Subject: Ten small cyclocopters a year for our flight laboratory

Hello,

We run a university flight laboratory, and our own workshop builds its research aircraft. We need an unmanned twin-rotor cyclocopter: two cycloidal rotors, whose blades lie parallel to the shaft and change pitch as they go round, and a propeller at the tail. Students will use it to study swinging thrust, and will break it now and then. We shall build ten a year.

It flies indoors in a dry, netted cage. With everything turning it must stay within 900 mm wide, 750 mm long and 500 mm high, which is what the cage's hatch passes. Ready to fly it should weigh 1.4 kg.

The rotor motors should be rated for 500 W together. The structure must carry 9 N of thrust from each rotor and 10 N at the tail. We want total thrust of at least 1.3 times the weight, and five minutes of hover. In flight the rotors' thrust must swing 25° fore and aft, each within 0.1 s.

We already own the batteries: 14.8 V, 2,300 mAh, 104 × 34 × 30 mm, 230 g, with an XT60 plug. A hand must be able to pull that plug at least 100 mm away from any blade.

Landings on a hard floor reach 2 g, and the blades must turn at least 50 mm above the floor. A damaged blade has to come off by itself, with hex keys, while the rotor and the other blades stay on.

Parts for one aircraft, without the battery, should cost under 1,500 euros, and no single mould or forming tool more than 300 euros.

Kind regards,
Flight laboratory workshop

The designer's answer:

**What lifts and what pulls**

The target of 1.4 kg is 13.7 N. The pieces add up to 1.59 kg, so I work with 15.6 N. Hover then takes, by estimate, 5.8 N from each rotor at 1,200 rpm and 4 N from the tail. Full power is 1,470 rpm, which gives (1,470/1,200)² = 1.5 times that thrust.

The larger force is the blades' own pull. An 18 g blade on a 160 mm radius pulls with 0.018 × 0.16 × 154² = 68 N. Light blades therefore matter more than strong ones.

**Two drums through one hatch**

The blades are 240 mm long with a 62 mm chord, and sweep a drum 361 mm across. Drums one behind the other would need 2 × 361 mm plus a 228 mm propeller, or 950 mm, and the hatch passes 750. Side by side on one axis they take 798 mm of width.

A bearing outside each rotor would need a frame round the drum, with its mass and width. I let the shaft overhang instead, and put the tip bearing in the very end of a spigot that reaches up to the inner spider. The thrust then acts 65 mm beyond the bearing. The shaft is 8 × 0.5 mm steel tube. At the inner hub's pin hole it sees 4.5 N × 116 mm on 13.8 mm³, or 38 MPa before stress concentration.

**Pitch without a servo in the rotor**

A servo on each blade would have to reach 35° × 154 = 5,400°/s, and a micro servo does 500 to 600. So a ring that stands 6.3 mm off the shaft's centre steers the blades through rods. Each rod pulls on an 11 mm lever, which gives asin(6.3/11) = 35° of pitch each way, once a turn.

The ring runs on a thin-section bearing on an acetal carrier. The carrier has to surround the 14 mm spigot off centre, and a 30 mm bearing bore leaves it 1.67 mm of wall at the thinnest place. Three rods have ball links at both ends; the fourth screws into the ring and carries it round.

Turning the carrier swings the thrust. A 360° servo does this through two 50-tooth gears. Its continuous 0.15 N m holds a net ring pull of 0.15/0.0063 = 24 N; the real pull has to be measured.

**Outriggers that must not whirl**

Each outrigger is a pair of flat trusses 31 mm apart, with a diagonal strut in each side. Stress is low (9 N × 221 mm / 33 mm = 60 N on two 5.5 × 2 mm chords, or 3 MPa), so stiffness decides. Phenolic laminate has about an eighth of aluminium's stiffness and would, by estimate, let the rotor whirl below hover speed. Carbon plate and tube would be lighter, but they cost more, and until they are priced against the cost aim I stay with aluminium. I take 2 mm 7075 sheet, which puts the whirl at an estimated 2,300 rpm. The side plate, of the same sheet, also leads away the motor's heat.

**Seven to one**

Full power needs 0.58 × 1.5 = 0.87 N m at each rotor. A 900 rpm/V motor gives 0.0106 N m per ampere, so direct drive would draw 82 A. A 13-tooth brass pinion on a 91-tooth acetal gear brings that to 13 A at 90% efficiency, or about 14 A with the motor's no-load current. At 17 A the rotor gets about 1.1 N m. Full speed takes 10,290/900 = 11.4 V plus 2.4 V lost in the windings, so it is there only from 13.8 V up.

**A tail that holds the nose down**

Both rotors turn the same way, and their reaction lifts the nose. With the centre of mass 17 mm behind the axis, the tail must give (2 × 0.58 + 0.27)/0.362 = 3.9 N in hover. At the rotors' peak torque and 30° of tilt it needs (2 × 1.1 + 0.3)/(0.345 × cos 30°) = 8.4 N, taken about the centre of mass, and it gives 10 N. At the full 45° it would need just over 10 N, so full tilt and peak torque do not go together; the flight controller must keep them apart.

Yaw needs a side force. A second propeller with motor and controller would add about 70 g; tilting the first one costs a 20 g servo and a small cradle. The thrust line crosses the hinge, so the servo holds only the leaning weight, about 0.015 N m. A quick tilt does load the hinge: at 9,600 rpm and 600°/s the 8 g propeller kicks with up to 2 × 0.008 × 0.228²/12 × 1,005 × 10.5 = 0.73 N m.

The boom is 16 × 0.5 mm 7075 tube. At its clamp, 10 N × 256 mm on 91.5 mm³ gives 28 MPa.

**Blades a student can change**

Each blade is a one-piece nylon frame of ribs and edge strips under two 0.4 mm plywood skins. It pivots on a small ball bearing in each of two arms. Two M2.5 screws and one M2 hold it, and a key reaches them through the blade's ends, under snap-on caps. The lock nuts stay in the frame.

The spiders are laminate crosses with four separate arms, so a broken arm is replaced alone. This also saves sheet: even laid at 45°, a one-piece spider needs a 236 mm square, while a cross and four arms need less than half of that area.

**Ten a year without moulds**

Injection moulds break the 300 euro limit at once. Shaped brackets, such as the boom clamp, tail mount and leg rails, are sintered from PA12, which needs no tool. Most flat pieces are routed, and hubs and housings are turned from 6061. The ABS canopy needs a forming tool, a plain raised one for vacuum forming, and the blade skins a simple former for steaming.

**Floor, plug and leads**

Splayed aluminium legs stand on two crosswise steel skids with foam sleeves. The battery lies on a tray in the nose, and its plug sits on a tongue of the lower deck. A 50 A fuse follows it, then a 20 A fuse for each motor. Servo leads run along the outriggers, tail leads under the boom with a loop at the hinge, and no wire turns with a rotor. The cage is dry, so the bearings get no seals beyond the shields that some of them have.

**Building and servicing**

Each outrigger is built on its lower truss and closed with the upper one. The rotor, pinned on the bench, slides in from outside, and the gear goes on from inside with one cross screw. With that screw out and the rods freed from the blades, the rotor draws off. The outriggers then go on the lower deck, followed by boom, upper deck, tail, skids, blades and canopy. Blades are matched to 0.1 g.

**Check against the brief**

- Envelope: met, at 798 × 657 × 423 mm with everything turning, within 900 × 750 × 500.
- Mass: missed. Frame 780 g, battery 230, rotors 266, blades 144, rings and eccentrics 94 and tail 74 make 1,590 g. Carbon trusses, struts, boom and legs of the same sizes would save about 55 g of their 125 g, with the whirl speed, the motors' cooling and the price against your 1,500 euros yet to be worked out; shafts and skids stay steel for its stiffness. Before release another 135 g must come off as well, chiefly from the frame, in pieces still to be worked out, or the laboratory must accept 1.59 kg. The model still lacks both the carbon parts and the further 135 g saving.
- Rotor motors: met, 2 × 250 = 500 W.
- Loads of 9 N and 10 N: met in shaft and boom: the shaft's 38 MPa, tripled by the hole's notch, stays under its steel's fatigue limit of about 250, and the boom's 28 under about 160; spider arms, tail mount and tilt servo are to be tested.
- Thrust of 1.3 times the weight: estimated at 1.5, but only above 13.8 V; to be tested.
- Hover: 2.3 Ah at 17 A is 8 minutes to empty, or about 6 with a reserve; to be tested.
- Thrust swing: 30° each way, 0.06 s at 500°/s; to be tested under load.
- Battery: met; it fits the tray, and the plug lies 134 mm inboard of the nearest blade, where 100 is asked.
- Blade height: met when standing, at 61 mm less a few millimetres of give in skids and legs. A 2 g landing bends them by about 11 mm together, which uses up the margin over 50 mm. Skids of 5 × 0.4 mm tube, not in the model yet, would halve their share of it; to be tested.
- Landing at 2 g: 7.8 N a foot bends the skid to about 306 MPa, which its steel carries, as even annealed it yields only at about 400 MPa. The skid sags 4 to 9 mm, depending on how the foam bears, with 6 mm under the leg joints, so they may touch the floor. The thicker tube would sag 2 to 4 mm; to be tested.
- Blade change: met, three screws.
- Cost: not costed; the parts (1,500 euros) and each forming tool (300) must be priced before release. Sheet parts, sintered nylon and simple forming tools serve it.

Other weak spots are mine too. The boom's first mode is estimated just over 1,850 rpm, not far above full rotor speed; a tap test has to confirm it, or the boom needs a larger tube. The wear of the acetal gear and of the small pivot bearings is unproven and needs an endurance run. The battery has no protection board and relies on fuses, the controllers' low-voltage cut-off and a balancing charger, which the laboratory has yet to confirm.

design.py (build123d, millimetres) builds the pieces and their assembly, and ends with product, the parts list, where each made piece names the folder of its shop programs. Its other words: bodies: what moves as one, the first standing still; joins: how the copies of a body hold; joints: a tree, each at 0 in the pose drawn; loops: pins that close a linkage; couples: gears, screws, belts and cables; cables: drawn only; order: each copy with the way it comes from, and how far; show: about six seconds of the product at work; yearly: how many are made in a year; spec: the ratings, loads, sizes and flows of such a product; drives: what moves each axis; balances: it walks, flies, swims or balances. Part 1 of 3:

FILE: design.py
"""Twin-rotor cyclocopter: two cycloidal rotors on one crosswise axis, and a tilting tail propeller.

x runs along the rotor shafts, the nose points to -y. A "turn" is an angle about +x, from straight up
toward the nose, which is the way the rotors run. Side -1 is the aircraft's right, side 1 its left.
"""

from functools import cache
from math import acos, atan2, cos, degrees, hypot, pi, radians, sin, tan

from build123d import *

#
# Hover, by estimate: 1,200 rpm, 5.8 N and 0.58 N m a rotor, 4 N at the tail, 17 A, six minutes.
# Shaft and outrigger whirl at about 2,300 rpm, and the tail boom's first mode lies over 1,850 rpm.

# Stance
SIDES = (-1, 1)
AXIS_Z = 242
ROTOR_TURN = {-1: 4.5, 1: 39.5}
ECCENTRIC_TURN = {-1: -2, 1: 168}
HOVER_TURN, SERVO_SWING = 176, 180  # the servo's neutral and its travel each way, of which the controller allows 30 in flight
TAIL_TILT, TAIL_RANGE, PROP_TURN = 42, 45, 120

# Holes for screws
M2_CLEAR, M25_CLEAR, M3_CLEAR, TAPPING_PILOT, CUT_CLEAR = 2.2, 2.7, 3.2, 1.8, 2.4  # the last for M2 in lasered and printed pieces
DOWEL, DOWEL_TIGHT, DOWEL_FREE = (2, 5), 1.98, 2.02  # ISO 2338, and its reamed holes
NUTS = {2: (4, 1.6), 2.5: (5, 2), 3: (5.5, 2.4), 5: (8, 4)}  # across flats, high
LOCK_NUTS = {2: 2.2, 2.5: 2.75, 3: 4}  # high, with the nylon insert
LEAD_IN = 0.3
CUTTER_R = 1.5  # least inside radius of the routed plates

# Blade: NACA 0015 as (radius, angle) of four arcs from the nose
BLADES, PIVOT_R = 4, 160
BLADE_X, SPAN, PIVOT_CHORD = 159, 240, 30
FOIL_ARCS = ((2, 58), (13, 22), (70, 12), (270, 6.8))
FOIL_FLAT, SKIN_T, SEAM, BOND = 0.5, 0.4, 0.06, 0.05
SLOT_W, ARM_SLOT, ROD_SLOT = 4, 17, 14
PIN_LEVER = 11  # from the pivot back to the pitch rod's pin
NOSE_STRIP, NOSE_GROOVE_D, TAIL_STRIP, RIB_TAIL = 3.2, 2.6, 2.5, 0.4
RIB_T, END_RIB_Z, BAYS, RIB_WINDOW = 1, 7, 3, (-14.5, 13, 5)  # the window's place, length and height
TUNNELS = ((0, 5.2), (PIN_LEVER, 4.3))  # place and diameter of the ways for screw and key
HEAD_CHEEK, NUT_CHEEK, POCKET_PLAY, POCKET_WALL, CONE_D = 2, 4.5, 0.15, 0.9, 4.3
CAP_T, CAP_PLAY, CAP_WALL, CAP_LIP = 1, 0.2, 0.8, (5, 20, 1.2)  # the lip's place, length and height
BARB, BARB_BACK, BARB_LEAD = 0.5, 0.3, 1.3

# Spiders
SPIDER_X = (216, 342)
SPIDER_T, CROSS_R, CROSS_FILLET, ARM_W = 2.5, 56, 18, 15
ARM_ROOT, ARM_SCREW_R, EYE_R = 32, 45, 4.6
ARM_DOWEL_R = (36, 52.5)
ARM_EDGE = ((ARM_ROOT, ARM_W / 2), (54, ARM_W / 2), (119, 3.5), (123, 4.1), (151, 2.4), (PIVOT_R, 2.4))
PIVOT_BEARING, PIVOT_SEAT_D = (2.5, 6, 2.6), 6.03  # 682XZZ
HUB_FLANGE_D, HUB_FLANGE_T, HUB_D, HUB_L, HUB_PILOT_D, HUB_PILOT_L = 24, 3, 14, 10, 11, 2.25
HUB_PCD, HUB_PIN_Z, PIN_D, PIN_L, PIN_PRESS = 19, 6.5, 2, 14, 0.06
HUB_NOSE_D, HUB_LIP_D, HUB_LIP_T, END_FLOAT = 10, 6.8, 1, 0.15
GEAR_HUB_L, SPOT_FACE, CROSS_SCREW_HOLE = 12, (5, 0.6), 2.05  # the spot face's diameter and depth
SHAFT_D, SHAFT_WALL, SHAFT_BORE, SHAFT_EDGE = 8, 0.5, 8.03, 0.2

# Pitch linkage: the ring's centre stands THROW off the shaft, for 35 degrees of pitch each way
ROD_X, THROW = 207.5, 6.3
ROD_D, ROD_L, ROD_THREAD = 2, 124, 6
LINK_EYE_D, LINK_W, LINK_L, LINK_SHANK_D, BALL_D, BALL_W = 5.8, 2.4, 12, 3.6, 4, 4  # M2 ball link
LINK_LENGTH = ROD_L + 2 * (LINK_L - ROD_THREAD)
RING_X, RING_T, RING_D, RING_LIP_D, LUG_R, LUG_W, MASTER_W = 202.5, 7.5, 41, 35, 24.5, 6.4, 5
MASTER_R = LUG_R + LINK_L
THIN_BEARING = (30, 37, 4)  # 6706
THIN_BEARING_X = 205
CARRIER_FLANGE_D, CARRIER_PILOT_D, CARRIER_BORE, CARRIER_WINDOW = 32, 17.5, 14.1, (14.5, 8)
CARRIER_SCREW_R, CARRIER_SCREW_ANGLE, RETAINER_T = 13.8, 40, 1
CARRIER_STEP_D, CARRIER_STEP_L = 32, 1  # outside this step the flange stands off the servo's gear

# Gears
MODULE, BACKLASH, PRESSURE_ANGLE = 0.7, 0.1, 20
PINION_TEETH, GEAR_TEETH, PHASE_TEETH, PINION_SHIFT = 13, 91, 50, 0.3
GEAR_X, GEAR_T, GEAR_WINDOWS = 45, 5, (8, 21, 13.5)  # count, radius, diameter
PINION_X, PINION_T, PINION_HUB_D, PINION_HUB_L = 44.5, 6.5, 7.7, 5
PHASE_X, PHASE_T, SERVO_GEAR_WINDOWS, PHASE_GEAR_WINDOWS = 194, 3.5, (10, 7), (12.6, 5)
MOTOR_Y = -MODULE * (PINION_TEETH + GEAR_TEETH) / 2
SERVO_Y = MODULE * PHASE_TEETH

# Shaft bearings
BEARING, TIP_BEARING, SHIELD_RECESS = (8, 16, 5), (8, 12, 3.5), 0.25  # 688 and MR128ZZ
SEAT_D, SEAT_LIP_D, TIP_SEAT_D = 15.99, 14, 11.99
HOUSING_PILOT_D, HOUSING_FLANGE_D, HOUSING_FLANGE_T, HOUSING_L, HOUSING_SCREW_R = 19, 29, 3, 6, 12
TIP_X, TIP_L, TIP_W, TIP_SCREW_Y, TIP_SCREW_Z, TIP_THREAD = 177, 7, 22, 3.5, 11.7, 5
TIP_DOWEL_Y, TIP_DOWEL_DEPTH, TIP_RECESS = 8.5, 3.5, (16, 4.5)
SPIGOT_D, SPIGOT_BORE, SPIGOT_END, SHOULDER_D = 14, 10, 215.9, 17
CLIP, HINGE_CLIP, GROOVE_PLAY = (12, 23, 1.3), (2.3, 6, 0.6), 0.1  # DIN 6799: groove, outside, thickness

# Frame
FRAME_GAP, PLATE_T, DECK_T = 31, 2, 1.5
SIDE_X, SIDE_L, TAB_Y, TAB_W, SLOT_PLAY = 56, 108, 30, 12, 0.1
SIDE_WINDOWS = ((42, 16, 21), (-18.7, 7, 21))  # y, width, height
POST_X, POST_Y, POST_D, POST_THREAD = 52, 50, 6, 6
CHORD_ROOT, CHORD_TIP, CHORD_W = (58, 48), (178, 12), 5.5
BRACE_CROSS_X, BRACE_W, ROOT_BAR = 162, 4.5, (53.5, 60.5)
STRUT_X, STRUT_W, TENON_W = (91, 168), 4.5, 7
DECK_Z = FRAME_GAP / 2 + PLATE_T
DECK_EDGE = ((56.5, -57), (56.5, -44), (42, -30), (42, 30), (56.5, 44), (56.5, 54), (47, 72), (46, 100), (30, 110))
UPPER_EDGE = (*DECK_EDGE[:2], (48, -37), (22, -35), (22, 35), (48, 37), *DECK_EDGE[4:7], (44, 100), (36, 120.5), (14, 112))
TONGUE = (-17, -92, 18)  # x, y of its end, width
TRAY_EDGE = ((30, -37), (30, -54), (21, -59), (21, -80), (52, -83), (51, -95), (21, -98), (19, -139))
TRAY_SCREWS = [(s * 24, y) for s in SIDES for y in (-41, -50)]
BOOM_D, BOOM_WALL, BOOM_Z, BOOM_Y = 16, 0.5, 6, (60, 340)
CLAMP_Y, CLAMP_W, CLAMP_T, CLAMP_SCREW_X, CLAMP_SLIT, CLAMP_WEB = (62, 102), 34, 7, 12.5, 1.2, 1.2
WING_X, WING_Z, WING_TOP_X, WING_T = 48, -4, 42, 1.5  # of the rear bulkhead
CLAMP_WINDOW = (-10, 17, 11)  # z, width, height: the way for the tail's leads

# Landing gear
SLEEVE_D, SLEEVE_L, SLEEVE_BORE, SLEEVE_RINGS = 19, 82, 10, 5
PLUG_D, PLUG_FLANGE_T, PLUG_L, PLUG_PRESS = 15, 1.5, 14, 0.4
SKID_L, SKID_Y = 440, (-148, 195)
SKID_D, SKID_WALL = 4, 0.4
LEG_D, LEG_WALL, LEG_X, LEG_SPLAY, LEG_L = 5, 0.5, 32, 26.5, 231
SOCKET_D, SOCKET_L, SOCKET_FLANGE, SOCKET_SCREW_X, GLUE_PLAY = 9, 18, (23, 10, 4.5), 8, 0.3
RAIL_W, RAIL_H = 4, 11
TEE_D, TEE_W, TEE_L, TEE_FLOOR, TEE_SOCKET_D = 6.6, 12, 17, 3.5, 7.8
SKID_Z = SLEEVE_D / 2
LEG_DROP = AXIS_Z - DECK_Z - DECK_T - SKID_Z
LEGS = [(s * LEG_X, y, way) for y, way in zip(SKID_Y, SIDES) for s in SIDES]  # x, y of the foot, and the way it leans
LEG_TOPS = [(x, y - way * LEG_DROP * tan(radians(LEG_SPLAY))) for x, y, way in LEGS]

# Motors (16 x 19 M3 face) and micro servos
MOTOR_D, MOTOR_BASE_T, MOTOR_SHAFT_D, MOTOR_FLAT, MOTOR_L = 27.8, 4.5, 3, 0.4, 26
MOTOR_HOLES, TAIL_MOTOR_TURN, MOTOR_CENTRE_HOLE = ((9.5, 0), (0, 8), (-9.5, 0), (0, -8)), 45, 7
SERVO_L, SERVO_W, SERVO_NOSE, SERVO_BELOW, SERVO_ABOVE, SERVO_EAR_T = 23, 12, 6, 19, 5, 2
SERVO_MID = SERVO_L / 2 - SERVO_NOSE
SERVO_HOLES = (SERVO_MID - 14, SERVO_MID + 14)
HORN_D, HORN_T, HORN_Z, HORN_PILOT_D, HORN_SCREW_R = 20, 2, 10, 7, 7.5

# Tail
TAIL_Y, TAIL_Z, PROP_D, PROP_PITCH, PROP_HUB_D, PROP_HUB_T, PROP_SHAFT_D = 362, 10, 228, 119, 13, 7, 5
PROP_CHORDS = ((4, 8), (20, 13), (36, 19), (52, 22), (68, 20), (84, 16), (100, 10), (PROP_D / 2, 3))  # radius, chord
CRADLE_L, CRADLE_W, CRADLE_Z, CRADLE_T, CHEEK_T, CHEEK_D = 32, 26, 12, 3, 5, 9
HINGE_D, HINGE_PRESS, HINGE_PLAY, HINGE_GAP, HINGE_HEAD, HINGE_TIP = 3, 0.08, 0.2, 0.6, (5, 1.2), 1.2
MOUNT_D, MOUNT_SOCKET, MOUNT_PLAY, MOUNT_SLIT_L, MOUNT_WALL, KEEL_W, KEEL_Z = 20, 22, 0.1, 15, 5, 8, (-20, -12)
MOUNT_BOLT_Y, MOUNT_BOSS = 15, (7, 21)  # from the boom's end; diameter and width

# Electrics
BOARD_T, BOARD_LIFT, BOARD_SPACER_D = 1.6, 4, 6
DAMPER_L, DAMPER_STUD, DAMPER_THREAD = 8, 6.5, 5
FLIGHT_BOARD, FLIGHT_Y, FLIGHT_HOLES = (42, 56), 12, [(x * 15.25, y * 15.25 - 7) for x in SIDES for y in SIDES]  # 30.5 square
POWER_BOARD, POWER_Y, POWER_HOLES = (60, 72), 0, [(x * 25.5, y * 31.5) for x in SIDES for y in SIDES]
ESC, ESC_Y, TAIL_ESC, TAIL_ESC_Y = (27, 13, 6), 23, (23, 12, 5), 82
RECEIVER, RECEIVER_Y, WHISKER, WHISKER_AT = (22, 30, 9), 80, (1.2, 31), (-5, -12)
BATTERY, BATTERY_Y, STRAP_Y, STRAP_W, STRAP_T = (34, 104, 30), -80, -69.5, 14, 1
STOP, STOP_PLAY, STOP_SCREW_X, STOP_PILOT = (20, 6, 8), 0.3, 6.5, 6
PLUG, POLE_PITCH, LEAD_HOLE = (16, 24, 8), 7.2, 3  # XT60 pair, and its leads' holes in the power board
FUSE, FUSE_AT = (11, 18, 14), (-12, -51)
TIE_Y, TIE_W, TIE_T, TIE_DROP, TIE_RISE, LOOM_Z = (140, 220, 300), 2.5, 0.8, 3, 1.8, -3
XT30, XT30_PITCH, XT30_HOLE, XH_PLUG = (10.2, 5.2, 19), 5, 1.8, (14.9, 5.8, 9.8)  # mated pairs: length, width, height; the JST XH has five poles
PH_PITCH, PH_ENDS, PH_W, PH_H, PH_POLES = 2, 1.9, 4.5, 8, {"motor": 2, "servo": 3, "receiver": 4}  # JST PH
POWER_PLUGS = {"battery": (0, -26), "right": (-25, 19), "left": (25, 19), "tail": (25, -2), "5 V": (-25, -6)}  # on the power board
SIGNAL_PLUGS = {"right servo": (-10.5, 24.3), "tail servo": (0, 24.3), "left servo": (10.5, 24.3), "right motor": (-14, 17.3),
                "tail motor": (-6, 17.3), "left motor": (14, 17.3), "receiver": (4, 17.3)}  # on the flight board
SUPPLY_PLUG = (0, -23)

# Canopy: rows (y, half width, height) of a dome on the forming tool's base; the flanks are cut from it by two wide cones
CANOPY_ROWS = ((-125, 57, 58), (-100, 67, 70), (-70, 72, 78), (-35, 73, 79), (0, 70, 75), (40, 63, 68), (80, 55, 59),
               (120, 43, 50), (160, 27, 40), (200, 14, 29), (232, 11, 22), (255, 10.5, 19))
CANOPY_NOSE, CANOPY_FULLNESS, CANOPY_T, CANOPY_RIM, CANOPY_END = 26, 2.7, 0.8, 6, 242
FLANK_X, FLANK_Y, FLANK_R, FLANK_DRAFT = 63, -22, 700, 3
ARCH = ((-94, -20), (-68, 38), (-10, 33), (58, 20), (78, -20))  # y, z of the cut-out over each outrigger
ARCH_R = 14
CANOPY_FIXINGS = ((58.8, -90, 16, -5.6), (42.7, 118, 14.5, 19.8))  # x, y, z of the wall at each pin, and its heading
CANOPY_PIN_D, CANOPY_PIN_L, CANOPY_GRIP = 3, 6, (3.5, 12)  # the grip's diameter and length
CANOPY_POST, CANOPY_POST_SCREWS = (20, 6), (10, 16.5)
GROMMET_D, GROMMET_WAIST, GROMMET_BORE, GROMMET_L = 7, 4.5, 2.2, 4

UP = (Align.CENTER, Align.CENTER, Align.MIN)
DOWN = (Align.CENTER, Align.CENTER, Align.MAX)
ONWARD = (Align.MIN, Align.CENTER)


# ---------------------------------------------------------------- shared geometry

def polar(radius, angle):
    return (radius * cos(radians(angle)), radius * sin(radians(angle)))


def both_sides(edge):
    """A closed outline from its right half."""
    return [*edge, *((-x, y) for x, y in reversed(edge))]


def turned(section):
    """The solid of a half section (radius, z) about Z."""
    with BuildPart() as body:
        with BuildSketch(Plane.XZ):
            Polygon(*section, align=None)
        revolve(axis=Axis.Z)
    return body.part


def rounded_outline(points, radius):
    with BuildSketch() as outline:
        Polygon(*points, align=None)
        fillet(outline.vertices(), radius)
    return outline.sketch


def toothed_outline(teeth, shift=0):
    """Involute spur teeth, the first on +X."""
    pitch, alpha = MODULE * teeth / 2, radians(PRESSURE_ANGLE)
    base, tip, root = pitch * cos(alpha), pitch + MODULE * (1 + shift), pitch - MODULE * (1.25 - shift)
    half = (MODULE * (pi / 2 + 2 * shift * tan(alpha)) - BACKLASH) / (2 * pitch) + tan(alpha) - alpha
    start = max(base, root)
    radii = [start + (tip - start) * k / 3 for k in range(4)]
    flank = [(r, degrees(half - tan(acos(base / r)) + acos(base / r))) for r in radii]
    if root < base:
        flank.insert(0, (root, flank[0][1]))
    edges = []
    for k in range(teeth):
        middle, step = 360 * k / teeth, 360 / teeth
        rise = [polar(r, middle - a) for r, a in flank]
        fall = [polar(r, middle + a) for r, a in reversed(flank)]
        edges += [Edge.make_spline([Vector(p) for p in rise]), Edge.make_line(rise[-1], fall[0]),
                  Edge.make_spline([Vector(p) for p in fall]), Edge.make_line(fall[-1], polar(root, middle + step - flank[0][1]))]
    return Face(Wire(edges))


def foil_edges(inset, tail):
    """The upper side of the aerofoil, inset from the outside, from the nose to where it is tail high. The pivot is the origin."""
    point, heading, edges = Vector(inset - PIVOT_CHORD, 0), 90, []
    for k, (radius, angle) in enumerate(FOIL_ARCS):
        centre = point + Vector(polar(radius - inset, heading - 90))
        middle, end = (centre + Vector(polar(radius - inset, heading + 90 - a)) for a in (angle / 2, angle))
        heading -= angle
        run = FOIL_FLAT if k < len(FOIL_ARCS) - 1 else (tail - end.Y) / sin(radians(heading))
        edges += [Edge.make_three_point_arc(point, middle, end), Edge.make_line(end, end + Vector(polar(run, heading)))]
        point = edges[-1] @ 1
    return edges


def foil_outline(inset, tail):
    upper = foil_edges(inset, tail)
    end = upper[-1] @ 1
    return Face(Wire([*upper, Edge.make_line(end, (end.X, -end.Y)), *(e.mirror(Plane.XZ) for e in upper)]))


# ---------------------------------------------------------------- blades

SKIN_L = SPAN - 2 * CAP_T
SLOTS = [(0, x - BLADE_X, ARM_SLOT) for x in SPIDER_X] + [(PIN_LEVER, ROD_X - BLADE_X, ROD_SLOT)]  # chordwise, spanwise, length
BLADE_SCREWS = [(x, z, way, d) for (x, z, _), way, d in zip(SLOTS, (1, -1, 1), (2.5, 2.5, 2))]  # one across each slot, driven from the nearer end
RIB_Z = [END_RIB_Z, SPAN - END_RIB_Z - RIB_T, *(z + s * (SLOT_W + RIB_T) / 2 - RIB_T / 2 for _, z, _ in SLOTS for s in SIDES),
         *(SLOTS[0][1] + (SLOTS[1][1] - SLOTS[0][1]) * k / BAYS - RIB_T / 2 for k in range(1, BAYS))]


def screw_axis(x, z, way):
    """In the middle of a blade's slot, with Z the way that its screw goes in."""
    return Location((x, 0, z), (90 - 90 * way, 0, 0))


def half_skin(side):
    """From the nose strip to the trailing edge, bonded on the frame."""
    outer, inner = foil_edges(0, SKIN_T + SEAM / 2)[1:], foil_edges(SKIN_T, SEAM / 2)[1:]
    ends = [Edge.make_line(outer[0] @ 0, inner[0] @ 0), Edge.make_line(outer[-1] @ 1, inner[-1] @ 1)]
    with BuildPart() as skin:
        with BuildSketch():
            add(Face(Wire([*outer, *inner, *ends])))
        extrude(amount=SKIN_L, dir=(0, 0, 1))
        with BuildSketch(Plane.XZ):
            for x, z, length in SLOTS:
                with Locations((x, z - CAP_T)):
                    SlotOverall(length, SLOT_W)
        extrude(amount=PIVOT_CHORD, both=True, mode=Mode.SUBTRACT)
        if side < 0:
            mirror(about=Plane.XZ, mode=Mode.REPLACE)
    return skin.part


def make_blade_skin():
    return half_skin(1)


def make_blade_counter_skin():
    return half_skin(-1)


def make_blade_frame():
    """Nose strip, trailing strip and ribs in one. Cheeks beside each slot clamp a bearing's inner ring or the link's ball"""
    inside = foil_outline(SKIN_T + BOND, RIB_TAIL)
    front, rear = NOSE_STRIP - PIVOT_CHORD, inside.bounding_box().max.X - TAIL_STRIP
    nose_r, nose_angle = FOIL_ARCS[0]
    cone_l = (SLOT_W - PIVOT_BEARING[2]) / 2
    with BuildPart() as frame:
        with BuildSketch(Plane.XY.offset(CAP_T)):
            add(inside)
            with Locations((front, 0)):
                Rectangle(rear - front, PIVOT_CHORD, align=ONWARD, mode=Mode.SUBTRACT)
                Circle(NOSE_GROOVE_D / 2, mode=Mode.SUBTRACT)
            with BuildLine():
                nose = CenterArc((nose_r - PIVOT_CHORD, 0), nose_r, 182 - nose_angle, 2 * nose_angle - 4)
                Polyline(nose @ 1, nose.arc_center - (nose_r / 4, 0), nose @ 0)
            make_face()
        extrude(amount=SKIN_L, dir=(0, 0, 1))
        with BuildSketch(*(Plane.XY.offset(z) for z in RIB_Z)):
            add(inside)
            with Locations((RIB_WINDOW[0], 0)):
                Rectangle(*RIB_WINDOW[1:], mode=Mode.SUBTRACT)
            for x, d in TUNNELS:
                with Locations((x, 0)):
                    Circle(d / 2, mode=Mode.SUBTRACT)
        extrude(amount=RIB_T, dir=(0, 0, 1))
        for x, z, way, d in BLADE_SCREWS:
            pocket = (NUTS[d][0] + POCKET_PLAY) / 2
            for toward, length in ((-way, HEAD_CHEEK), (way, NUT_CHEEK)):
                with BuildSketch(Plane.XY.offset(z + toward * SLOT_W / 2)):
                    add(inside)
                    with Locations((x, 0)):
                        Rectangle(2 * (pocket / cos(radians(30)) + POCKET_WALL), PIVOT_CHORD, mode=Mode.INTERSECT)
                extrude(amount=length, dir=(0, 0, toward))
                if x == 0:
                    with Locations(screw_axis(x, z, -toward) * Pos(0, 0, -SLOT_W / 2)):
                        Cone(CONE_D / 2 + cone_l, CONE_D / 2, cone_l, align=UP)
            with Locations(screw_axis(x, z, way)):
                Cylinder({2: M2_CLEAR, 2.5: M25_CLEAR}[d] / 2, SLOT_W + 2 * HEAD_CHEEK, mode=Mode.SUBTRACT)
            with BuildSketch(screw_axis(x, z, way) * Pos(0, 0, SLOT_W / 2 + RIB_T)):
                RegularPolygon(pocket, 6, major_radius=False)
            extrude(amount=NUT_CHEEK - RIB_T, mode=Mode.SUBTRACT)
    return frame.part


def make_blade_cap():
    """Snaps into the end rib's window. The barbs' backs slope, so that about 9 N pull it off and open the way to the screws."""
    lip_x, lip_l, lip_h = CAP_LIP
    window_x, window_l, window_h = RIB_WINDOW
    catch = END_RIB_Z + RIB_T
    arm = [(-CAP_WALL, CAP_T), (0, CAP_T), (0, catch), (BARB, catch + BARB_BACK), (0, catch + BARB_BACK + BARB_LEAD), (-CAP_WALL, catch + BARB_BACK + BARB_LEAD)]
    with BuildPart() as cap:
        with BuildSketch():
            add(foil_outline(0, SKIN_T + SEAM / 2))
        extrude(amount=CAP_T, dir=(0, 0, 1))
        with BuildSketch(Plane.XY.offset(CAP_T)):
            add(foil_outline(SKIN_T + CAP_PLAY, RIB_TAIL))
            add(foil_outline(SKIN_T + CAP_PLAY + CAP_WALL, RIB_TAIL), mode=Mode.SUBTRACT)
            with Locations((lip_x, 0)):
                Rectangle(lip_l, PIVOT_CHORD, mode=Mode.INTERSECT)
        extrude(amount=lip_h, dir=(0, 0, 1))
        with BuildSketch(Plane.XZ):
            for s in SIDES:
                Polygon(*[(window_x + s * ((window_l - CAP_PLAY) / 2 + x), z) for x, z in arm][::s], align=None)
        extrude(amount=window_h / 2 - CAP_PLAY, both=True)
    return cap.part


def tube(diameter, wall, length):
    with BuildPart() as part:
        with BuildSketch():
            Circle(diameter / 2)
            Circle(diameter / 2 - wall, mode=Mode.SUBTRACT)
        extrude(amount=length)
    return part.part


# ---------------------------------------------------------------- spiders and shaft

HUB_SCREWS = [polar(HUB_PCD / 2, 45 + 90 * k) for k in range(4)]
HUB_DOWELS = [(0, s * HUB_PCD / 2) for s in SIDES]
HUB_X = ((GEAR_X, -1), (SPIDER_X[0] + 1.5 * SPIDER_T, 1), (SPIDER_X[1] - 1.5 * SPIDER_T, -1))  # flange face, and the way its boss points
GEAR_PILOT_L, GEAR_NOSE_L, INNER_NOSE_L = GEAR_T - 0.1, SIDE_X - END_FLOAT - GEAR_X, HUB_X[1][0] - END_FLOAT - SPIGOT_END  # from the flange face
SHAFT_X = GEAR_X - GEAR_HUB_L + HUB_LIP_T
SHAFT_L = HUB_X[2][0] + HUB_PILOT_L - HUB_LIP_T - SHAFT_X
SHAFT_PINS = [x + way * HUB_PIN_Z - SHAFT_X for x, way in HUB_X]


def make_spider_cross():
    with BuildPart() as cross:
        with BuildSketch() as outline:
            Rectangle(2 * CROSS_R, ARM_W)
            Rectangle(ARM_W, 2 * CROSS_R)
            fillet(outline.vertices().sort_by_distance((0, 0, 0))[:4], CROSS_FILLET)
            fillet(outline.vertices().sort_by_distance((0, 0, 0))[-8:], CUTTER_R)
            Circle(HUB_PILOT_D / 2 + 0.05, mode=Mode.SUBTRACT)
            with Locations(*HUB_SCREWS, *(polar(ARM_SCREW_R, 90 * k) for k in range(BLADES))):
                Circle(M2_CLEAR / 2, mode=Mode.SUBTRACT)
            with Locations(*HUB_DOWELS):
                Circle(DOWEL_FREE / 2, mode=Mode.SUBTRACT)
            with Locations(*(polar(r, 90 * k) for r in ARM_DOWEL_R for k in range(BLADES))):
                Circle(DOWEL_TIGHT / 2, mode=Mode.SUBTRACT)
        extrude(amount=SPIDER_T)
    return cross.part


def make_spider_arm():
    """Lapped on the cross, located by two dowels and bolted; its eye holds the pivot bearing."""
    with BuildPart() as arm:
        with BuildSketch() as outline:
            Polygon(*((x, -y) for x, y in ARM_EDGE), *reversed(ARM_EDGE), align=None)
            with Locations((PIVOT_R, 0)):
                Circle(EYE_R)
            corners = outline.vertices().group_by(Axis.X)
            fillet([v for group in corners[1:5] for v in group], 6)
            fillet(outline.vertices().group_by(Axis.X)[0], CUTTER_R)
            fillet(outline.vertices().filter_by(lambda v: abs(abs(v.Y) - ARM_EDGE[-1][1]) < 1e-3 and v.X > PIVOT_R - EYE_R), CUTTER_R)
            for x, d in ((ARM_SCREW_R, M2_CLEAR), (PIVOT_R, PIVOT_SEAT_D), *((r, DOWEL_FREE) for r in ARM_DOWEL_R)):
                with Locations((x, 0)):
                    Circle(d / 2, mode=Mode.SUBTRACT)
        extrude(amount=SPIDER_T)
    return arm.part


def hub_body(boss_l, pilot_l, nose_l=None, bore=None):
    """The flange's face is z = 0. bore: from and to, where a lip at one end stops the shaft."""
    low, high = bore or (-nose_l, boss_l)
    with BuildPart() as hub:
        Cylinder(HUB_PILOT_D / 2, pilot_l, align=DOWN)
        chamfer(hub.edges().sort_by(Axis.Z)[0], LEAD_IN)
        if nose_l:
            Cylinder(HUB_NOSE_D / 2, nose_l, align=DOWN)
        Cylinder(HUB_FLANGE_D / 2, HUB_FLANGE_T, align=UP)
        Cylinder(HUB_D / 2, boss_l, align=UP)
        chamfer(hub.edges().sort_by(Axis.Z)[-1], LEAD_IN)
        Hole(HUB_LIP_D / 2)
        with Locations((0, 0, low)):
            Cylinder(SHAFT_BORE / 2, high - low, align=UP, mode=Mode.SUBTRACT)
        levels = hub.edges().filter_by(GeomType.CIRCLE).group_by(Axis.Z)
        chamfer([edge for edge in levels[0] + levels[-1] if abs(2 * edge.radius - SHAFT_BORE) < 1e-3], LEAD_IN)
        with Locations(*HUB_SCREWS):
            Hole(1)
    return hub.part


def spider_hub(body):
    """Two dowels clock the cross on it, and a spring pin holds it on the shaft."""
    with BuildPart() as hub:
        add(body)
        with Locations(*HUB_DOWELS):
            Hole(DOWEL_TIGHT / 2)
        with Locations((0, 0, HUB_PIN_Z)):
            Cylinder(PIN_D / 2, 2 * HUB_D, rotation=(0, 90, 0), mode=Mode.SUBTRACT)
    return hub.part


def make_hub():
    """Of the outer spider."""
    return spider_hub(hub_body(HUB_L, HUB_PILOT_L, bore=(HUB_LIP_T - HUB_PILOT_L, HUB_L)))


def make_inner_hub():
    """Its nose shuts the tip bearing in its seat, and stops the shaft inward"""
    return spider_hub(hub_body(HUB_L, HUB_PILOT_L, INNER_NOSE_L))


def make_gear_hub():
    """Its nose shuts the root bearing in its seat, and stops the shaft outward. With its cross screw out, the rotor draws off"""
    with BuildPart() as hub:
        add(hub_body(GEAR_HUB_L, GEAR_PILOT_L, GEAR_NOSE_L, (-GEAR_NOSE_L, GEAR_HUB_L - HUB_LIP_T)))
        with Locations(Plane.YZ.offset(HUB_D / 2) * Pos(0, HUB_PIN_Z)):
            CounterBoreHole(CROSS_SCREW_HOLE / 2, SPOT_FACE[0] / 2, SPOT_FACE[1], HUB_D / 2)
            Hole(1)
    return hub.part


def make_rotor_shaft():
    with BuildPart() as shaft:
        add(tube(SHAFT_D, SHAFT_WALL, SHAFT_L))
        chamfer(shaft.edges().filter_by(GeomType.CIRCLE).group_by(SortBy.RADIUS)[-1], SHAFT_EDGE)
        with Locations(*((0, 0, z) for z in SHAFT_PINS)):
            Cylinder(PIN_D / 2, 2 * SHAFT_D, rotation=(0, 90, 0), mode=Mode.SUBTRACT)
    return shaft.part


# ---------------------------------------------------------------- pitch linkage

CARRIER_SCREWS = [polar(CARRIER_SCREW_R, s * CARRIER_SCREW_ANGLE) for s in SIDES]
CARRIER_X = PHASE_X + PHASE_T
CARRIER_FLANGE_L = THIN_BEARING_X - CARRIER_X
CARRIER_L = CARRIER_FLANGE_L + THIN_BEARING[2]
CARRIER_PILOT_L = PHASE_T + 0.2
RETAINER_X = CARRIER_X + CARRIER_L
CLIP_X = RETAINER_X + RETAINER_T + 0.1
RING_SEAT_D = THIN_BEARING[1] - 0.02
BALL_X = ROD_X - BALL_W / 2
LUG_TOP = BALL_X - RING_X


def make_pitch_rod():
    """Threaded M2 at both ends."""
    with BuildPart() as rod:
        Cylinder(ROD_D / 2, ROD_L, align=UP)
        chamfer(rod.edges().filter_by(GeomType.CIRCLE), 0.2)
    return rod.part


def make_cross_ring():
    """Three lugs for ball links; the fourth rod screws into the long lug and carries the ring round"""
    with BuildPart() as ring:
        with BuildSketch() as outline:
            Circle(RING_D / 2)
            Rectangle(MASTER_R, MASTER_W, align=ONWARD)
            fillet(outline.vertices().filter_by(lambda v: 0 < v.X < RING_D / 2), 3)
        extrude(amount=RING_T)
        with BuildSketch() as lugs:
            add(outline.sketch)
            for k in range(1, BLADES):
                with Locations(Rot(0, 0, 90 * k) * Pos(LUG_R / 2, 0)):
                    SlotCenterToCenter(LUG_R, LUG_W)
            fillet(lugs.vertices().filter_by(lambda v: abs(hypot(v.X, v.Y) - RING_D / 2) < 1e-3 and v.X < LUG_W), 3)
        extrude(amount=LUG_TOP)
        Hole(RING_LIP_D / 2)
        with Locations((0, 0, THIN_BEARING_X - RING_X)):
            Cylinder(RING_SEAT_D / 2, RING_T, align=UP, mode=Mode.SUBTRACT)
        chamfer(ring.faces().sort_by(Axis.Z)[-1].inner_wires()[0].edges(), LEAD_IN)
        with Locations(*(polar(LUG_R, 90 * k) for k in range(1, BLADES))):
            Hole(1)
        with Locations(Plane.YZ.offset(MASTER_R) * Pos(0, ROD_X - RING_X)):
            Hole(ROD_D / 2, ROD_THREAD + 1.5)
            Hole(0.8, ROD_THREAD + 3)
    return ring.part


def make_eccentric():
    """Swivels on the tip housing's spigot and holds the ring's bearing off centre"""
    with BuildPart() as carrier:
        with Locations((THROW, 0)):
            Cylinder(CARRIER_FLANGE_D / 2, CARRIER_FLANGE_L, align=UP)
            Cylinder(THIN_BEARING[0] / 2 + 0.02, CARRIER_L, align=UP)
        with BuildSketch():
            Circle(CARRIER_FLANGE_D)
            Circle(CARRIER_STEP_D / 2, mode=Mode.SUBTRACT)
        extrude(amount=CARRIER_STEP_L, mode=Mode.SUBTRACT)
        Cylinder(CARRIER_PILOT_D / 2 - 0.02, CARRIER_PILOT_L, align=DOWN)
        Hole(CARRIER_BORE / 2)
        levels = carrier.edges().filter_by(GeomType.CIRCLE).group_by(Axis.Z)
        chamfer([*levels[0], levels[-1].sort_by(SortBy.RADIUS)[-1]], LEAD_IN)
        with Locations(*CARRIER_SCREWS):
            Hole(M2_CLEAR / 2)
        with Locations((CARRIER_WINDOW[0], 0)):
            Hole(CARRIER_WINDOW[1] / 2)
    return carrier.part


def make_retainer():
    with BuildPart() as retainer:
        with BuildSketch():
            with Locations((THROW, 0)):
                Circle(CARRIER_FLANGE_D / 2)
            Circle(SPIGOT_D / 2 + 0.3, mode=Mode.SUBTRACT)
            with Locations(*CARRIER_SCREWS):
                Circle(CUT_CLEAR / 2, mode=Mode.SUBTRACT)
            with Locations((CARRIER_WINDOW[0], 0)):
                Circle(CARRIER_WINDOW[1] / 2, mode=Mode.SUBTRACT)
        extrude(amount=RETAINER_T)
    return retainer.part


PHASE_GEAR_HOLES = [(0, 0, CARRIER_PILOT_D), *((x, y, 2) for x, y in CARRIER_SCREWS),
                    *((*polar(PHASE_GEAR_WINDOWS[0], a), PHASE_GEAR_WINDOWS[1]) for a in (0, 80, 120, 160, 200, 240, 280))]
SERVO_GEAR_HOLES = [(0, 0, HORN_PILOT_D + 0.1), *((s * HORN_SCREW_R, 0, M2_CLEAR) for s in SIDES),
                    *((*polar(SERVO_GEAR_WINDOWS[0], a), SERVO_GEAR_WINDOWS[1]) for a in (55, 125, 235, 305))]
MAIN_GEAR_HOLES = [(0, 0, HUB_PILOT_D + 0.1), *((x, y, M2_CLEAR) for x, y in HUB_SCREWS),
                   *((*polar(GEAR_WINDOWS[1], 360 * (k + 0.5) / GEAR_WINDOWS[0]), GEAR_WINDOWS[2]) for k in range(GEAR_WINDOWS[0]))]


def spur_gear(teeth, width, holes):
    with BuildPart() as gear:
        with BuildSketch():
            add(toothed_outline(teeth, -PINION_SHIFT if teeth == GEAR_TEETH else 0))
            for x, y, d in holes:
                with Locations((x, y)):
                    Circle(d / 2, mode=Mode.SUBTRACT)
        extrude(amount=width)
    return gear.part


def make_phase_gear():
    return spur_gear(PHASE_TEETH, PHASE_T, PHASE_GEAR_HOLES)


def make_servo_gear():
    return spur_gear(PHASE_TEETH, PHASE_T, SERVO_GEAR_HOLES)


# ---------------------------------------------------------------- main drive

HOUSING_SCREWS = [polar(HOUSING_SCREW_R, 120 * k) for k in range(3)]
TIP_END = TIP_X + TIP_L
SHOULDER_END = CARRIER_X - CARRIER_PILOT_L - 0.1


def make_main_gear():
    return spur_gear(GEAR_TEETH, GEAR_T, MAIN_GEAR_HOLES)


def make_pinion():
    """Its set screw bears on the flat of the motor shaft."""
    with BuildPart() as pinion:
        with BuildSketch():
            add(toothed_outline(PINION_TEETH, PINION_SHIFT))
        extrude(amount=PINION_T)
        Cylinder(PINION_HUB_D / 2, PINION_HUB_L, align=DOWN)
        Hole(MOTOR_SHAFT_D / 2 + 0.01)
        with Locations(Plane.YZ.offset(PINION_HUB_D / 2) * Pos(0, -PINION_HUB_L / 2)):
            Hole(1, PINION_HUB_D / 2)
    return pinion.part


def make_bearing_housing():
    """Pilots in the side plate and holds the root bearing against its lip"""
    with BuildPart() as housing:
        Cylinder(HOUSING_PILOT_D / 2, HOUSING_L, align=UP)
        with Locations((0, 0, PLATE_T)):
            Cylinder(HOUSING_FLANGE_D / 2, HOUSING_FLANGE_T, align=UP)
        Hole(SEAT_LIP_D / 2)
        Cylinder(SEAT_D / 2, BEARING[2], align=UP, mode=Mode.SUBTRACT)
        chamfer(housing.edges().group_by(Axis.Z)[0], LEAD_IN)
        with Locations(*HOUSING_SCREWS):
            Hole(1)
    return housing.part


def make_tip_housing():
    """Dowelled between the trusses. Its spigot carries the eccentric, and in its end the tip bearing, close to the spider. X is upright."""
    length = SPIGOT_END - TIP_X
    with BuildPart() as housing:
        Box(FRAME_GAP, TIP_W, TIP_L, align=UP)
        Cylinder(SHOULDER_D / 2, SHOULDER_END - TIP_X, align=UP)
        Cylinder(SPIGOT_D / 2, length, align=UP)
        with Locations((0, 0, length)):
            CounterBoreHole(SPIGOT_BORE / 2, TIP_SEAT_D / 2, TIP_BEARING[2])
        chamfer(housing.edges().group_by(Axis.Z)[-1], LEAD_IN)
        with BuildSketch(Plane.XY.offset(CLIP_X - TIP_X)):
            Circle(SPIGOT_D)
            Circle(CLIP[0] / 2, mode=Mode.SUBTRACT)
        extrude(amount=CLIP[2] + GROOVE_PLAY, mode=Mode.SUBTRACT)
        Cylinder(TIP_RECESS[0] / 2, TIP_RECESS[1], align=UP, mode=Mode.SUBTRACT)
        for s in SIDES:
            with Locations((s * TIP_SCREW_Z, 0)):
                Hole(1)
            with Locations(Location((s * FRAME_GAP / 2, 0, TIP_L / 2), (0, s * 90, 0))):
                with GridLocations(0, 2 * TIP_SCREW_Y, 1, 2):
                    Hole(1, TIP_THREAD)
                    Hole(0.8, TIP_THREAD + 1.2)
                with GridLocations(0, 2 * TIP_DOWEL_Y, 1, 2):
                    Hole(DOWEL_TIGHT / 2, TIP_DOWEL_DEPTH)
                    Hole(DOWEL[0] / 2 - 0.1, TIP_DOWEL_DEPTH + 1)
    return housing.part


# ---------------------------------------------------------------- frame

CHORD_ANGLE = degrees(atan2(CHORD_TIP[1] - CHORD_ROOT[1], CHORD_TIP[0] - CHORD_ROOT[0]))
STRUT_L = (STRUT_X[1] - STRUT_X[0]) / cos(radians(CHORD_ANGLE))
POSTS = [(s * POST_X, t * POST_Y) for s in SIDES for t in SIDES]
CLAMP_SCREWS = [(s * CLAMP_SCREW_X, y) for y in CLAMP_Y for s in SIDES]
STOP_Y = [BATTERY_Y + s * (BATTERY[1] / 2 + STOP_PLAY + STOP[1] / 2) for s in SIDES]
FRONT_STOP_SCREWS, REAR_STOP_SCREWS = ([(s * STOP_SCREW_X, y) for s in SIDES] for y in STOP_Y)
SOCKET_SCREWS = [(x + s * SOCKET_SCREW_X, y) for x, y in LEG_TOPS for s in SIDES]


def chord_y(x):
    return CHORD_ROOT[1] + (x - CHORD_ROOT[0]) * tan(radians(CHORD_ANGLE))


def canopy_fixing(k, s):
    """On the canopy's wall, X pointing out of it."""
    x, y, z, heading = CANOPY_FIXINGS[k]
    return Location((s * x, y, AXIS_Z + z), (0, 0, 90 - s * (90 - heading)))


def canopy_post_screws(k):
    places = [canopy_fixing(k, s) * Pos(-GROMMET_L / 2 - d, 0) for s in SIDES for d in CANOPY_POST_SCREWS]
    return [(p.position.X, p.position.Y) for p in places]


def truss(strut_x):
    """Two chords and a cross of braces from the root bar to the tip, with mortises for the side plate and struts."""
    edge, rim = CHORD_W / 2 / cos(radians(CHORD_ANGLE)), POST_D / 2 + 1.5
    half = [(ROOT_BAR[0], POST_Y - 14), (POST_X - rim, POST_Y - 6), (POST_X - rim, POST_Y + rim), (ROOT_BAR[1], POST_Y + rim),
            (ROOT_BAR[1] + 6, chord_y(ROOT_BAR[1] + 6) + edge), (TIP_END, chord_y(TIP_END) + edge)]
    slope = CHORD_ROOT[1] / (BRACE_CROSS_X - CHORD_ROOT[0])
    brace = BRACE_W / 2 * hypot(1, slope)
    apex, rise = BRACE_CROSS_X - brace / slope, -tan(radians(CHORD_ANGLE))
    fork = CHORD_ROOT[0] + (edge + brace) / (slope - rise)
    corner = BRACE_CROSS_X + (chord_y(BRACE_CROSS_X) - edge - brace) / (slope + rise)
    with BuildPart() as plate:
        with BuildSketch():
            add(rounded_outline([*half, *((x, -y) for x, y in reversed(half))], 2))
            root = (apex - ROOT_BAR[1]) * slope
            add(rounded_outline([(ROOT_BAR[1], -root), (apex, 0), (ROOT_BAR[1], root)], 2), mode=Mode.SUBTRACT)
            for s in SIDES:
                window = [(fork, s * (chord_y(fork) - edge)), (BRACE_CROSS_X, s * brace), (corner, s * (chord_y(corner) - edge))]
                add(rounded_outline(window[::s], CUTTER_R), mode=Mode.SUBTRACT)
                with Locations((SIDE_X + PLATE_T / 2, s * TAB_Y)):
                    SlotCenterToCenter(TAB_W, PLATE_T + SLOT_PLAY, rotation=90, mode=Mode.SUBTRACT)
                with Locations((strut_x, s * chord_y(strut_x))):
                    SlotCenterToCenter(TENON_W, PLATE_T + SLOT_PLAY, rotation=s * CHORD_ANGLE, mode=Mode.SUBTRACT)
                for x, y, d in ((POST_X, POST_Y, M25_CLEAR), (TIP_X + TIP_L / 2, TIP_SCREW_Y, M2_CLEAR), (TIP_X + TIP_L / 2, TIP_DOWEL_Y, DOWEL_FREE)):
                    with Locations((x, s * y)):
                        Circle(d / 2, mode=Mode.SUBTRACT)
        extrude(amount=PLATE_T)
    return plate.part


def make_upper_truss():
    return truss(STRUT_X[0])


def make_lower_truss():
    return truss(STRUT_X[1])


def make_strut():
    """The diagonal in each side of an outrigger, with a tenon in each truss."""
    x, top, w = STRUT_L / 2, FRAME_GAP / 2, TENON_W / 2
    half = [(w - x, top + PLATE_T), (-w - x, top + PLATE_T), (-w - x, top - STRUT_W - 0.3), (x - w, 2.2 - top)]
    with BuildPart() as strut:
        with BuildSketch() as outline:
            Polygon(*half, *((-a, -b) for a, b in half), align=None)
            fillet(outline.vertices().filter_by(lambda v: abs(v.Y) < top), CUTTER_R)
        extrude(amount=PLATE_T)
    return strut.part


MAIN_MOTOR_HOLES = MOTOR_HOLES[:3]  # those that a key reaches past the main gear's rim
MOTOR_SCREWS = [(MOTOR_Y - ahead, up) for up, ahead in MAIN_MOTOR_HOLES]


def make_side_plate():
    """Carries the root bearing and the motor, whose heat it leads into the trusses; X points aft."""
    with BuildPart() as plate:
        with BuildSketch():
            RectangleRounded(SIDE_L, FRAME_GAP, CUTTER_R)
            with GridLocations(2 * TAB_Y, 0, 2, 1):
                Rectangle(TAB_W, FRAME_GAP + 2 * PLATE_T)
                with GridLocations(TAB_W + 2 * CUTTER_R, FRAME_GAP, 2, 2):
                    Circle(CUTTER_R, mode=Mode.SUBTRACT)
            for y, width, height in SIDE_WINDOWS:
                with Locations((y, 0)):
                    RectangleRounded(width, height, 3, mode=Mode.SUBTRACT)
            for places, d in (([(0, 0)], HOUSING_PILOT_D + 0.1), (HOUSING_SCREWS, M2_CLEAR), ([(MOTOR_Y, 0)], MOTOR_CENTRE_HOLE), (MOTOR_SCREWS, M3_CLEAR)):
                with Locations(*places):
                    Circle(d / 2, mode=Mode.SUBTRACT)
        extrude(amount=PLATE_T)
    return plate.part


def make_servo_plate():
    """On the end of the tip housing, tapped M2 for the servo; X points aft."""
    top, w = SERVO_HOLES[1] + 4.5, SERVO_W / 2 + 3.5
    edge = [(-TIP_W / 2, -FRAME_GAP / 2), (TIP_W / 2, -FRAME_GAP / 2), (SERVO_Y - w, -top), (SERVO_Y + w, -top), (SERVO_Y + w, top),
            (SERVO_Y - w, top), (TIP_W / 2, FRAME_GAP / 2), (-TIP_W / 2, FRAME_GAP / 2)]
    with BuildPart() as plate:
        with BuildSketch():
            add(rounded_outline(edge, 2.5))
            Circle(SHOULDER_D / 2 + 0.05, mode=Mode.SUBTRACT)
            with Locations((SERVO_Y, -SERVO_MID)):
                RectangleRounded(SERVO_W + 0.4, SERVO_L + 0.4, CUTTER_R, mode=Mode.SUBTRACT)
            with Locations(*((0, s * TIP_SCREW_Z) for s in SIDES)):
                Circle(M2_CLEAR / 2, mode=Mode.SUBTRACT)
            with Locations(*((SERVO_Y, -z) for z in SERVO_HOLES)):
                Circle(1, mode=Mode.SUBTRACT)
            with Locations((SERVO_Y / 2 + 1, 0)):
                SlotOverall(20, 10, rotation=90, mode=Mode.SUBTRACT)
        extrude(amount=PLATE_T)
    return plate.part


def make_frame_post():
    with BuildPart() as post:
        Cylinder(POST_D / 2, FRAME_GAP, align=UP)
        chamfer(post.edges().filter_by(GeomType.CIRCLE), LEAD_IN)
        with Locations(Pos(0, 0, FRAME_GAP), Rot(180, 0, 0)):
            Hole(1.25, POST_THREAD)
            Hole(1.025, POST_THREAD + 1.5)
    return post.part


def deck(edge, windows, holes):
    """windows: (x, y, width, length); holes: (places, diameter)."""
    with BuildPart() as plate:
        with BuildSketch():
            add(rounded_outline(edge, 4))
            for x, y, width, length in windows:
                with Locations((x, y)):
                    RectangleRounded(width, length, min(width / 2 - 0.1, 4), mode=Mode.SUBTRACT)
            for places, d in holes:
                with Locations(*places):
                    Circle(d / 2, mode=Mode.SUBTRACT)
        extrude(amount=DECK_T)
    return plate.part


def make_upper_deck():
    """Beside its waist a hand reaches the power board's plugs and screws, the pinions and the main gears."""
    windows = [(0, 5, 18, 36), (0, 48, 44, 12), *((s * 29, 82, 18, 30) for s in SIDES)]
    return deck(both_sides(UPPER_EDGE), windows, [(POSTS, M25_CLEAR), (TRAY_SCREWS, M2_CLEAR), (canopy_post_screws(1) + REAR_STOP_SCREWS, CUT_CLEAR),
                                                  (CLAMP_SCREWS + [(x, y + FLIGHT_Y) for x, y in FLIGHT_HOLES], M3_CLEAR)])


def make_lower_deck():
    """Its tongue holds the battery plug where a hand reaches it."""
    x, y, w = TONGUE
    tongue = [(x - w / 2, DECK_EDGE[0][1]), (x - w / 2, y), (x + w / 2, y), (x + w / 2, DECK_EDGE[0][1])]
    windows = [(0, 0, 36, 76), *((s * 29.5, 0, 12, 44) for s in SIDES), *((s * 29, 72, 16, 18) for s in SIDES)]
    return deck(both_sides(DECK_EDGE) + tongue, windows, [(POSTS, M25_CLEAR), (SOCKET_SCREWS, M2_CLEAR),
                                                          (CLAMP_SCREWS + [(x, y + POWER_Y) for x, y in POWER_HOLES], M3_CLEAR)])


def make_battery_tray():
    windows = [(0, -53, 22, 22), (0, -116, 22, 24), (0, -86, 22, 16)]
    return deck(both_sides(TRAY_EDGE[::-1]), windows, [(TRAY_SCREWS, M2_CLEAR), (canopy_post_screws(0) + FRONT_STOP_SCREWS, CUT_CLEAR)])


def make_battery_stop():
    """One at each end of the battery, screwed from below"""
    with BuildPart() as stop:
        Box(*STOP, align=UP)
        chamfer(stop.edges().group_by(Axis.Z)[-1].filter_by(Axis.X), 1)
        with GridLocations(2 * STOP_SCREW_X, 0, 2, 1):
            Cylinder(TAPPING_PILOT / 2, STOP_PILOT, align=UP, mode=Mode.SUBTRACT)
    return stop.part

def make_boom_clamp():
    """Two bulkheads between the decks, joined by shear webs. The bolts that tie the decks draw their slits shut, and the boom ends on a wall"""
    rear_face = CLAMP_Y[1] + CLAMP_T / 2
    with BuildPart() as clamp:
        with BuildSketch(*(Plane.XZ.offset(-y) for y in CLAMP_Y)):
            RectangleRounded(CLAMP_W, 2 * DECK_Z, 1)
        extrude(amount=CLAMP_T / 2, both=True)
        with BuildSketch(Plane.XZ.offset(-rear_face)):
            add(rounded_outline(both_sides([(CLAMP_W / 2, -DECK_Z + 4), (WING_X, WING_Z), (WING_TOP_X, DECK_Z)]), 1))
        extrude(amount=WING_T)
        with Locations(*((s * (CLAMP_W - CLAMP_WEB) / 2, sum(CLAMP_Y) / 2, -DECK_Z) for s in SIDES)):
            Box(CLAMP_WEB, CLAMP_Y[1] - CLAMP_Y[0] - CLAMP_T, DECK_Z + BOOM_Z - CLAMP_SLIT, align=UP)
        with Locations(Plane.XZ.offset(-BOOM_Y[0]) * Pos(0, BOOM_Z)):
            Cylinder(BOOM_D / 2 + 0.04, rear_face, align=DOWN, mode=Mode.SUBTRACT)
        with BuildSketch(Plane.XZ.offset(-rear_face)):
            with Locations((-BOOM_D / 2, BOOM_Z)):
                Rectangle(WING_X + BOOM_D, CLAMP_SLIT, align=ONWARD)
            with Locations((0, CLAMP_WINDOW[0])):
                RectangleRounded(*CLAMP_WINDOW[1:], 3)
        extrude(amount=rear_face, mode=Mode.SUBTRACT)
        with Locations(*CLAMP_SCREWS):
            Hole(M3_CLEAR / 2 + 0.1)
    return clamp.part


BOOM_L = BOOM_Y[1] - BOOM_Y[0]


def make_tail_boom():
    with BuildPart() as boom:
        add(tube(BOOM_D, BOOM_WALL, BOOM_L))
        with Locations((0, 0, BOOM_L - MOUNT_BOLT_Y)):
            Cylinder(M2_CLEAR / 2, 2 * BOOM_D, rotation=(0, 90, 0), mode=Mode.SUBTRACT)
    return boom.part


# ---------------------------------------------------------------- landing gear

LEG_START = LEG_DROP / cos(radians(LEG_SPLAY)) - TEE_FLOOR - LEG_L


def make_leg_rail():
    """Under the lower deck, which is z = 0. It joins a front and a rear leg, so that their spreading doesn't twist the deck."""
    ends = [Pos(0, y) * Rot(0, 0, 90 - 90 * way) for (_, y), way in zip(LEG_TOPS[::2], SIDES)]
    front, rear = (end.position.Y for end in ends)
    with BuildPart() as rail:
        with Locations(*(end * Rot(LEG_SPLAY, 0, 0) for end in ends)):
            Cylinder(SOCKET_D / 2, SOCKET_L, align=DOWN)
        split(bisect_by=Plane.XY.offset(-1), keep=Keep.BOTTOM)
        with BuildSketch():
            with Locations(*(end * Pos(0, 1) for end in ends)):
                SlotOverall(*SOCKET_FLANGE[:2])
        extrude(amount=-SOCKET_FLANGE[2])
        with BuildSketch(Plane.YZ):
            lean = RAIL_H * tan(radians(LEG_SPLAY))
            Polygon((front - lean, -RAIL_H), (rear + lean, -RAIL_H), (rear, 0), (front, 0), align=None)
        extrude(amount=RAIL_W / 2, both=True)
        with Locations(*(end * Rot(LEG_SPLAY, 0, 0) * Pos(0, 0, -SOCKET_L) * Rot(180, 0, 0) for end in ends)):
            CounterSinkHole((LEG_D + GLUE_PLAY) / 2, LEG_D / 2 + 0.5, SOCKET_L - LEG_START, 90)
        with Locations(*ends):
            with GridLocations(2 * SOCKET_SCREW_X, 0, 2, 1):
                Hole(CUT_CLEAR / 2)
    return rail.part


def make_leg():
    return tube(LEG_D, LEG_WALL, LEG_L)


def make_skid_tee():
    with BuildPart() as tee:
        Cylinder(TEE_D / 2, TEE_W, rotation=(0, 90, 0))
        add(turned([(0, 0), (SKID_D / 2 + 0.8, 0), (TEE_SOCKET_D / 2, TEE_FLOOR - 1), (TEE_SOCKET_D / 2, TEE_L), (0, TEE_L)]))
        with Locations((0, 0, TEE_L)):
            CounterSinkHole((LEG_D + GLUE_PLAY) / 2, LEG_D / 2 + 0.5, TEE_L - TEE_FLOOR, 90)
        Cylinder((SKID_D + GLUE_PLAY) / 2, TEE_W, rotation=(0, 90, 0), mode=Mode.SUBTRACT)
    return tee.part


def make_skid():
    return tube(SKID_D, SKID_WALL, SKID_L)


SLEEVE_GROOVES = [SLEEVE_L * (k + 1) / (SLEEVE_RINGS + 1) for k in range(SLEEVE_RINGS)]
SLEEVE_GROOVE = (1.5, 0.8)  # width, depth


def make_foot_sleeve():
    with BuildPart() as sleeve:
        Cylinder(SLEEVE_D / 2, SLEEVE_L, align=UP)
        chamfer(sleeve.edges().filter_by(GeomType.CIRCLE), 1)
        Hole(SLEEVE_BORE / 2)
        with BuildSketch(Plane.XZ):
            with Locations(*((SLEEVE_D / 2, z) for z in SLEEVE_GROOVES)):
                Rectangle(2 * SLEEVE_GROOVE[1], SLEEVE_GROOVE[0])
        revolve(axis=Axis.Z, mode=Mode.SUBTRACT)
    return sleeve.part


def make_sleeve_plug():
    """Centres an end of the foam sleeve on the skid."""
    with BuildPart() as plug:
        Cylinder((SLEEVE_BORE + PLUG_PRESS) / 2, PLUG_L, align=UP)
        chamfer(plug.edges().sort_by(Axis.Z)[-1], 1)
        Cylinder(PLUG_D / 2, PLUG_FLANGE_T, align=DOWN)
        Hole((SKID_D + GLUE_PLAY) / 2)
    return plug.part


# ---------------------------------------------------------------- tail

HORN_Y = CRADLE_L / 2  # from the tail motor's axis
EAR_Y = HORN_Y + HORN_Z
MOUNT_FACE_Y = -CRADLE_L / 2 - HINGE_GAP
SOCKET_FLOOR_Y = BOOM_Y[1] - TAIL_Y
SOCKET_Z = BOOM_Z - TAIL_Z
HINGE_GROOVE_Z = MOUNT_FACE_Y - SOCKET_FLOOR_Y + HINGE_GAP + CHEEK_T + 0.3  # from under the pin's head
HINGE_L = HINGE_GROOVE_Z + HINGE_CLIP[2] + GROOVE_PLAY + HINGE_TIP


def make_tail_mount():
    """A slit socket that a bolt through the boom draws shut, the seat for the hinge pin, and a keel under the cradle to the servo's wall. Y is the tilt axis."""
    front, bolt = SOCKET_FLOOR_Y - MOUNT_SOCKET, (0, SOCKET_FLOOR_Y - MOUNT_BOLT_Y, SOCKET_Z)
    heel = front + MOUNT_SLIT_L + 1
    with BuildPart() as mount:
        with BuildSketch(Plane.XZ.offset(-front)):
            with Locations((0, SOCKET_Z)):
                Circle(MOUNT_D / 2)
        extrude(amount=front - MOUNT_FACE_Y)
        with Locations(bolt):
            Cylinder(MOUNT_BOSS[0] / 2, MOUNT_BOSS[1], rotation=(0, 90, 0))
        with BuildSketch(Plane.YZ):
            Polygon((heel, KEEL_Z[1]), (SOCKET_FLOOR_Y, KEEL_Z[0]), (EAR_Y, KEEL_Z[0]), (EAR_Y, KEEL_Z[1]), align=None)
        extrude(amount=KEEL_W / 2, both=True)
        with BuildSketch(Plane.XZ.offset(-EAR_Y)):
            left, right = SERVO_HOLES[0] - 3.5, SERVO_HOLES[1] + 3.5
            Polygon((-KEEL_W / 2, KEEL_Z[0]), (KEEL_W / 2, KEEL_Z[0]), (right, -9), (right, 5), (left, 5), (left, -9), align=None)
            with Locations((SERVO_MID, 0)):
                Rectangle(SERVO_L + 0.4, SERVO_W + 0.4, mode=Mode.SUBTRACT)
            with Locations(*((x, 0) for x in SERVO_HOLES)):
                Circle(TAPPING_PILOT / 2, mode=Mode.SUBTRACT)
        extrude(amount=MOUNT_WALL)
        with Locations(Plane.XZ.offset(-front)):
            Hole((HINGE_D - HINGE_PRESS) / 2, MOUNT_FACE_Y - front)
            with Locations((0, SOCKET_Z)):
                CounterSinkHole((BOOM_D + MOUNT_PLAY) / 2, BOOM_D / 2 + 0.6, MOUNT_SOCKET, 90)
                Box(CLAMP_SLIT, 2 * MOUNT_D, MOUNT_SLIT_L, align=DOWN, mode=Mode.SUBTRACT)
        with Locations(bolt):
            Cylinder(CUT_CLEAR / 2, 2 * MOUNT_D, rotation=(0, 90, 0), mode=Mode.SUBTRACT)
    return mount.part


def make_hinge_pin():
    """Pressed into the mount up to its head; the cradle turns on its end, behind a clip"""
    with BuildPart() as pin:
        Cylinder(HINGE_D / 2, HINGE_L, align=UP)
        chamfer(pin.edges().sort_by(Axis.Z)[-1], LEAD_IN)
        Cylinder(HINGE_HEAD[0] / 2, HINGE_HEAD[1], align=DOWN)
        with BuildSketch(Plane.XY.offset(HINGE_GROOVE_Z)):
            Circle(HINGE_D)
            Circle(HINGE_CLIP[0] / 2, mode=Mode.SUBTRACT)
        extrude(amount=HINGE_CLIP[2] + GROOVE_PLAY, mode=Mode.SUBTRACT)
    return pin.part


TAIL_MOTOR_SCREWS = [polar(hypot(a, b), degrees(atan2(b, a)) + TAIL_MOTOR_TURN) for a, b in MOTOR_HOLES]


def make_tail_cradle():
    """The front cheek turns on the hinge pin; the rear one is screwed to the servo's horn."""
    with BuildPart() as cradle:
        with BuildSketch(Plane.XY.offset(CRADLE_Z)):
            RectangleRounded(CRADLE_W, CRADLE_L, 3)
            Circle(MOTOR_CENTRE_HOLE / 2, mode=Mode.SUBTRACT)
            with Locations(*TAIL_MOTOR_SCREWS):
                Circle(M3_CLEAR / 2 + 0.1, mode=Mode.SUBTRACT)
        extrude(amount=CRADLE_T)
        with BuildSketch(Plane.XZ.offset(CRADLE_L / 2)):
            Circle(CHEEK_D / 2)
            Rectangle(CHEEK_D, CRADLE_Z, align=(Align.CENTER, Align.MIN))
            Circle((HINGE_D + HINGE_PLAY) / 2, mode=Mode.SUBTRACT)
        extrude(amount=-CHEEK_T)
        with BuildSketch(Plane.XZ.offset(-HORN_Y)):
            Circle(HORN_D / 2)
            Rectangle(HORN_D, CRADLE_Z, align=(Align.CENTER, Align.MIN))
            Circle(HORN_PILOT_D / 2 + 0.1, mode=Mode.SUBTRACT)
            with GridLocations(2 * HORN_SCREW_R, 0, 2, 1):
                Circle(CUT_CLEAR / 2, mode=Mode.SUBTRACT)
        extrude(amount=PHASE_T)
    return cradle.part
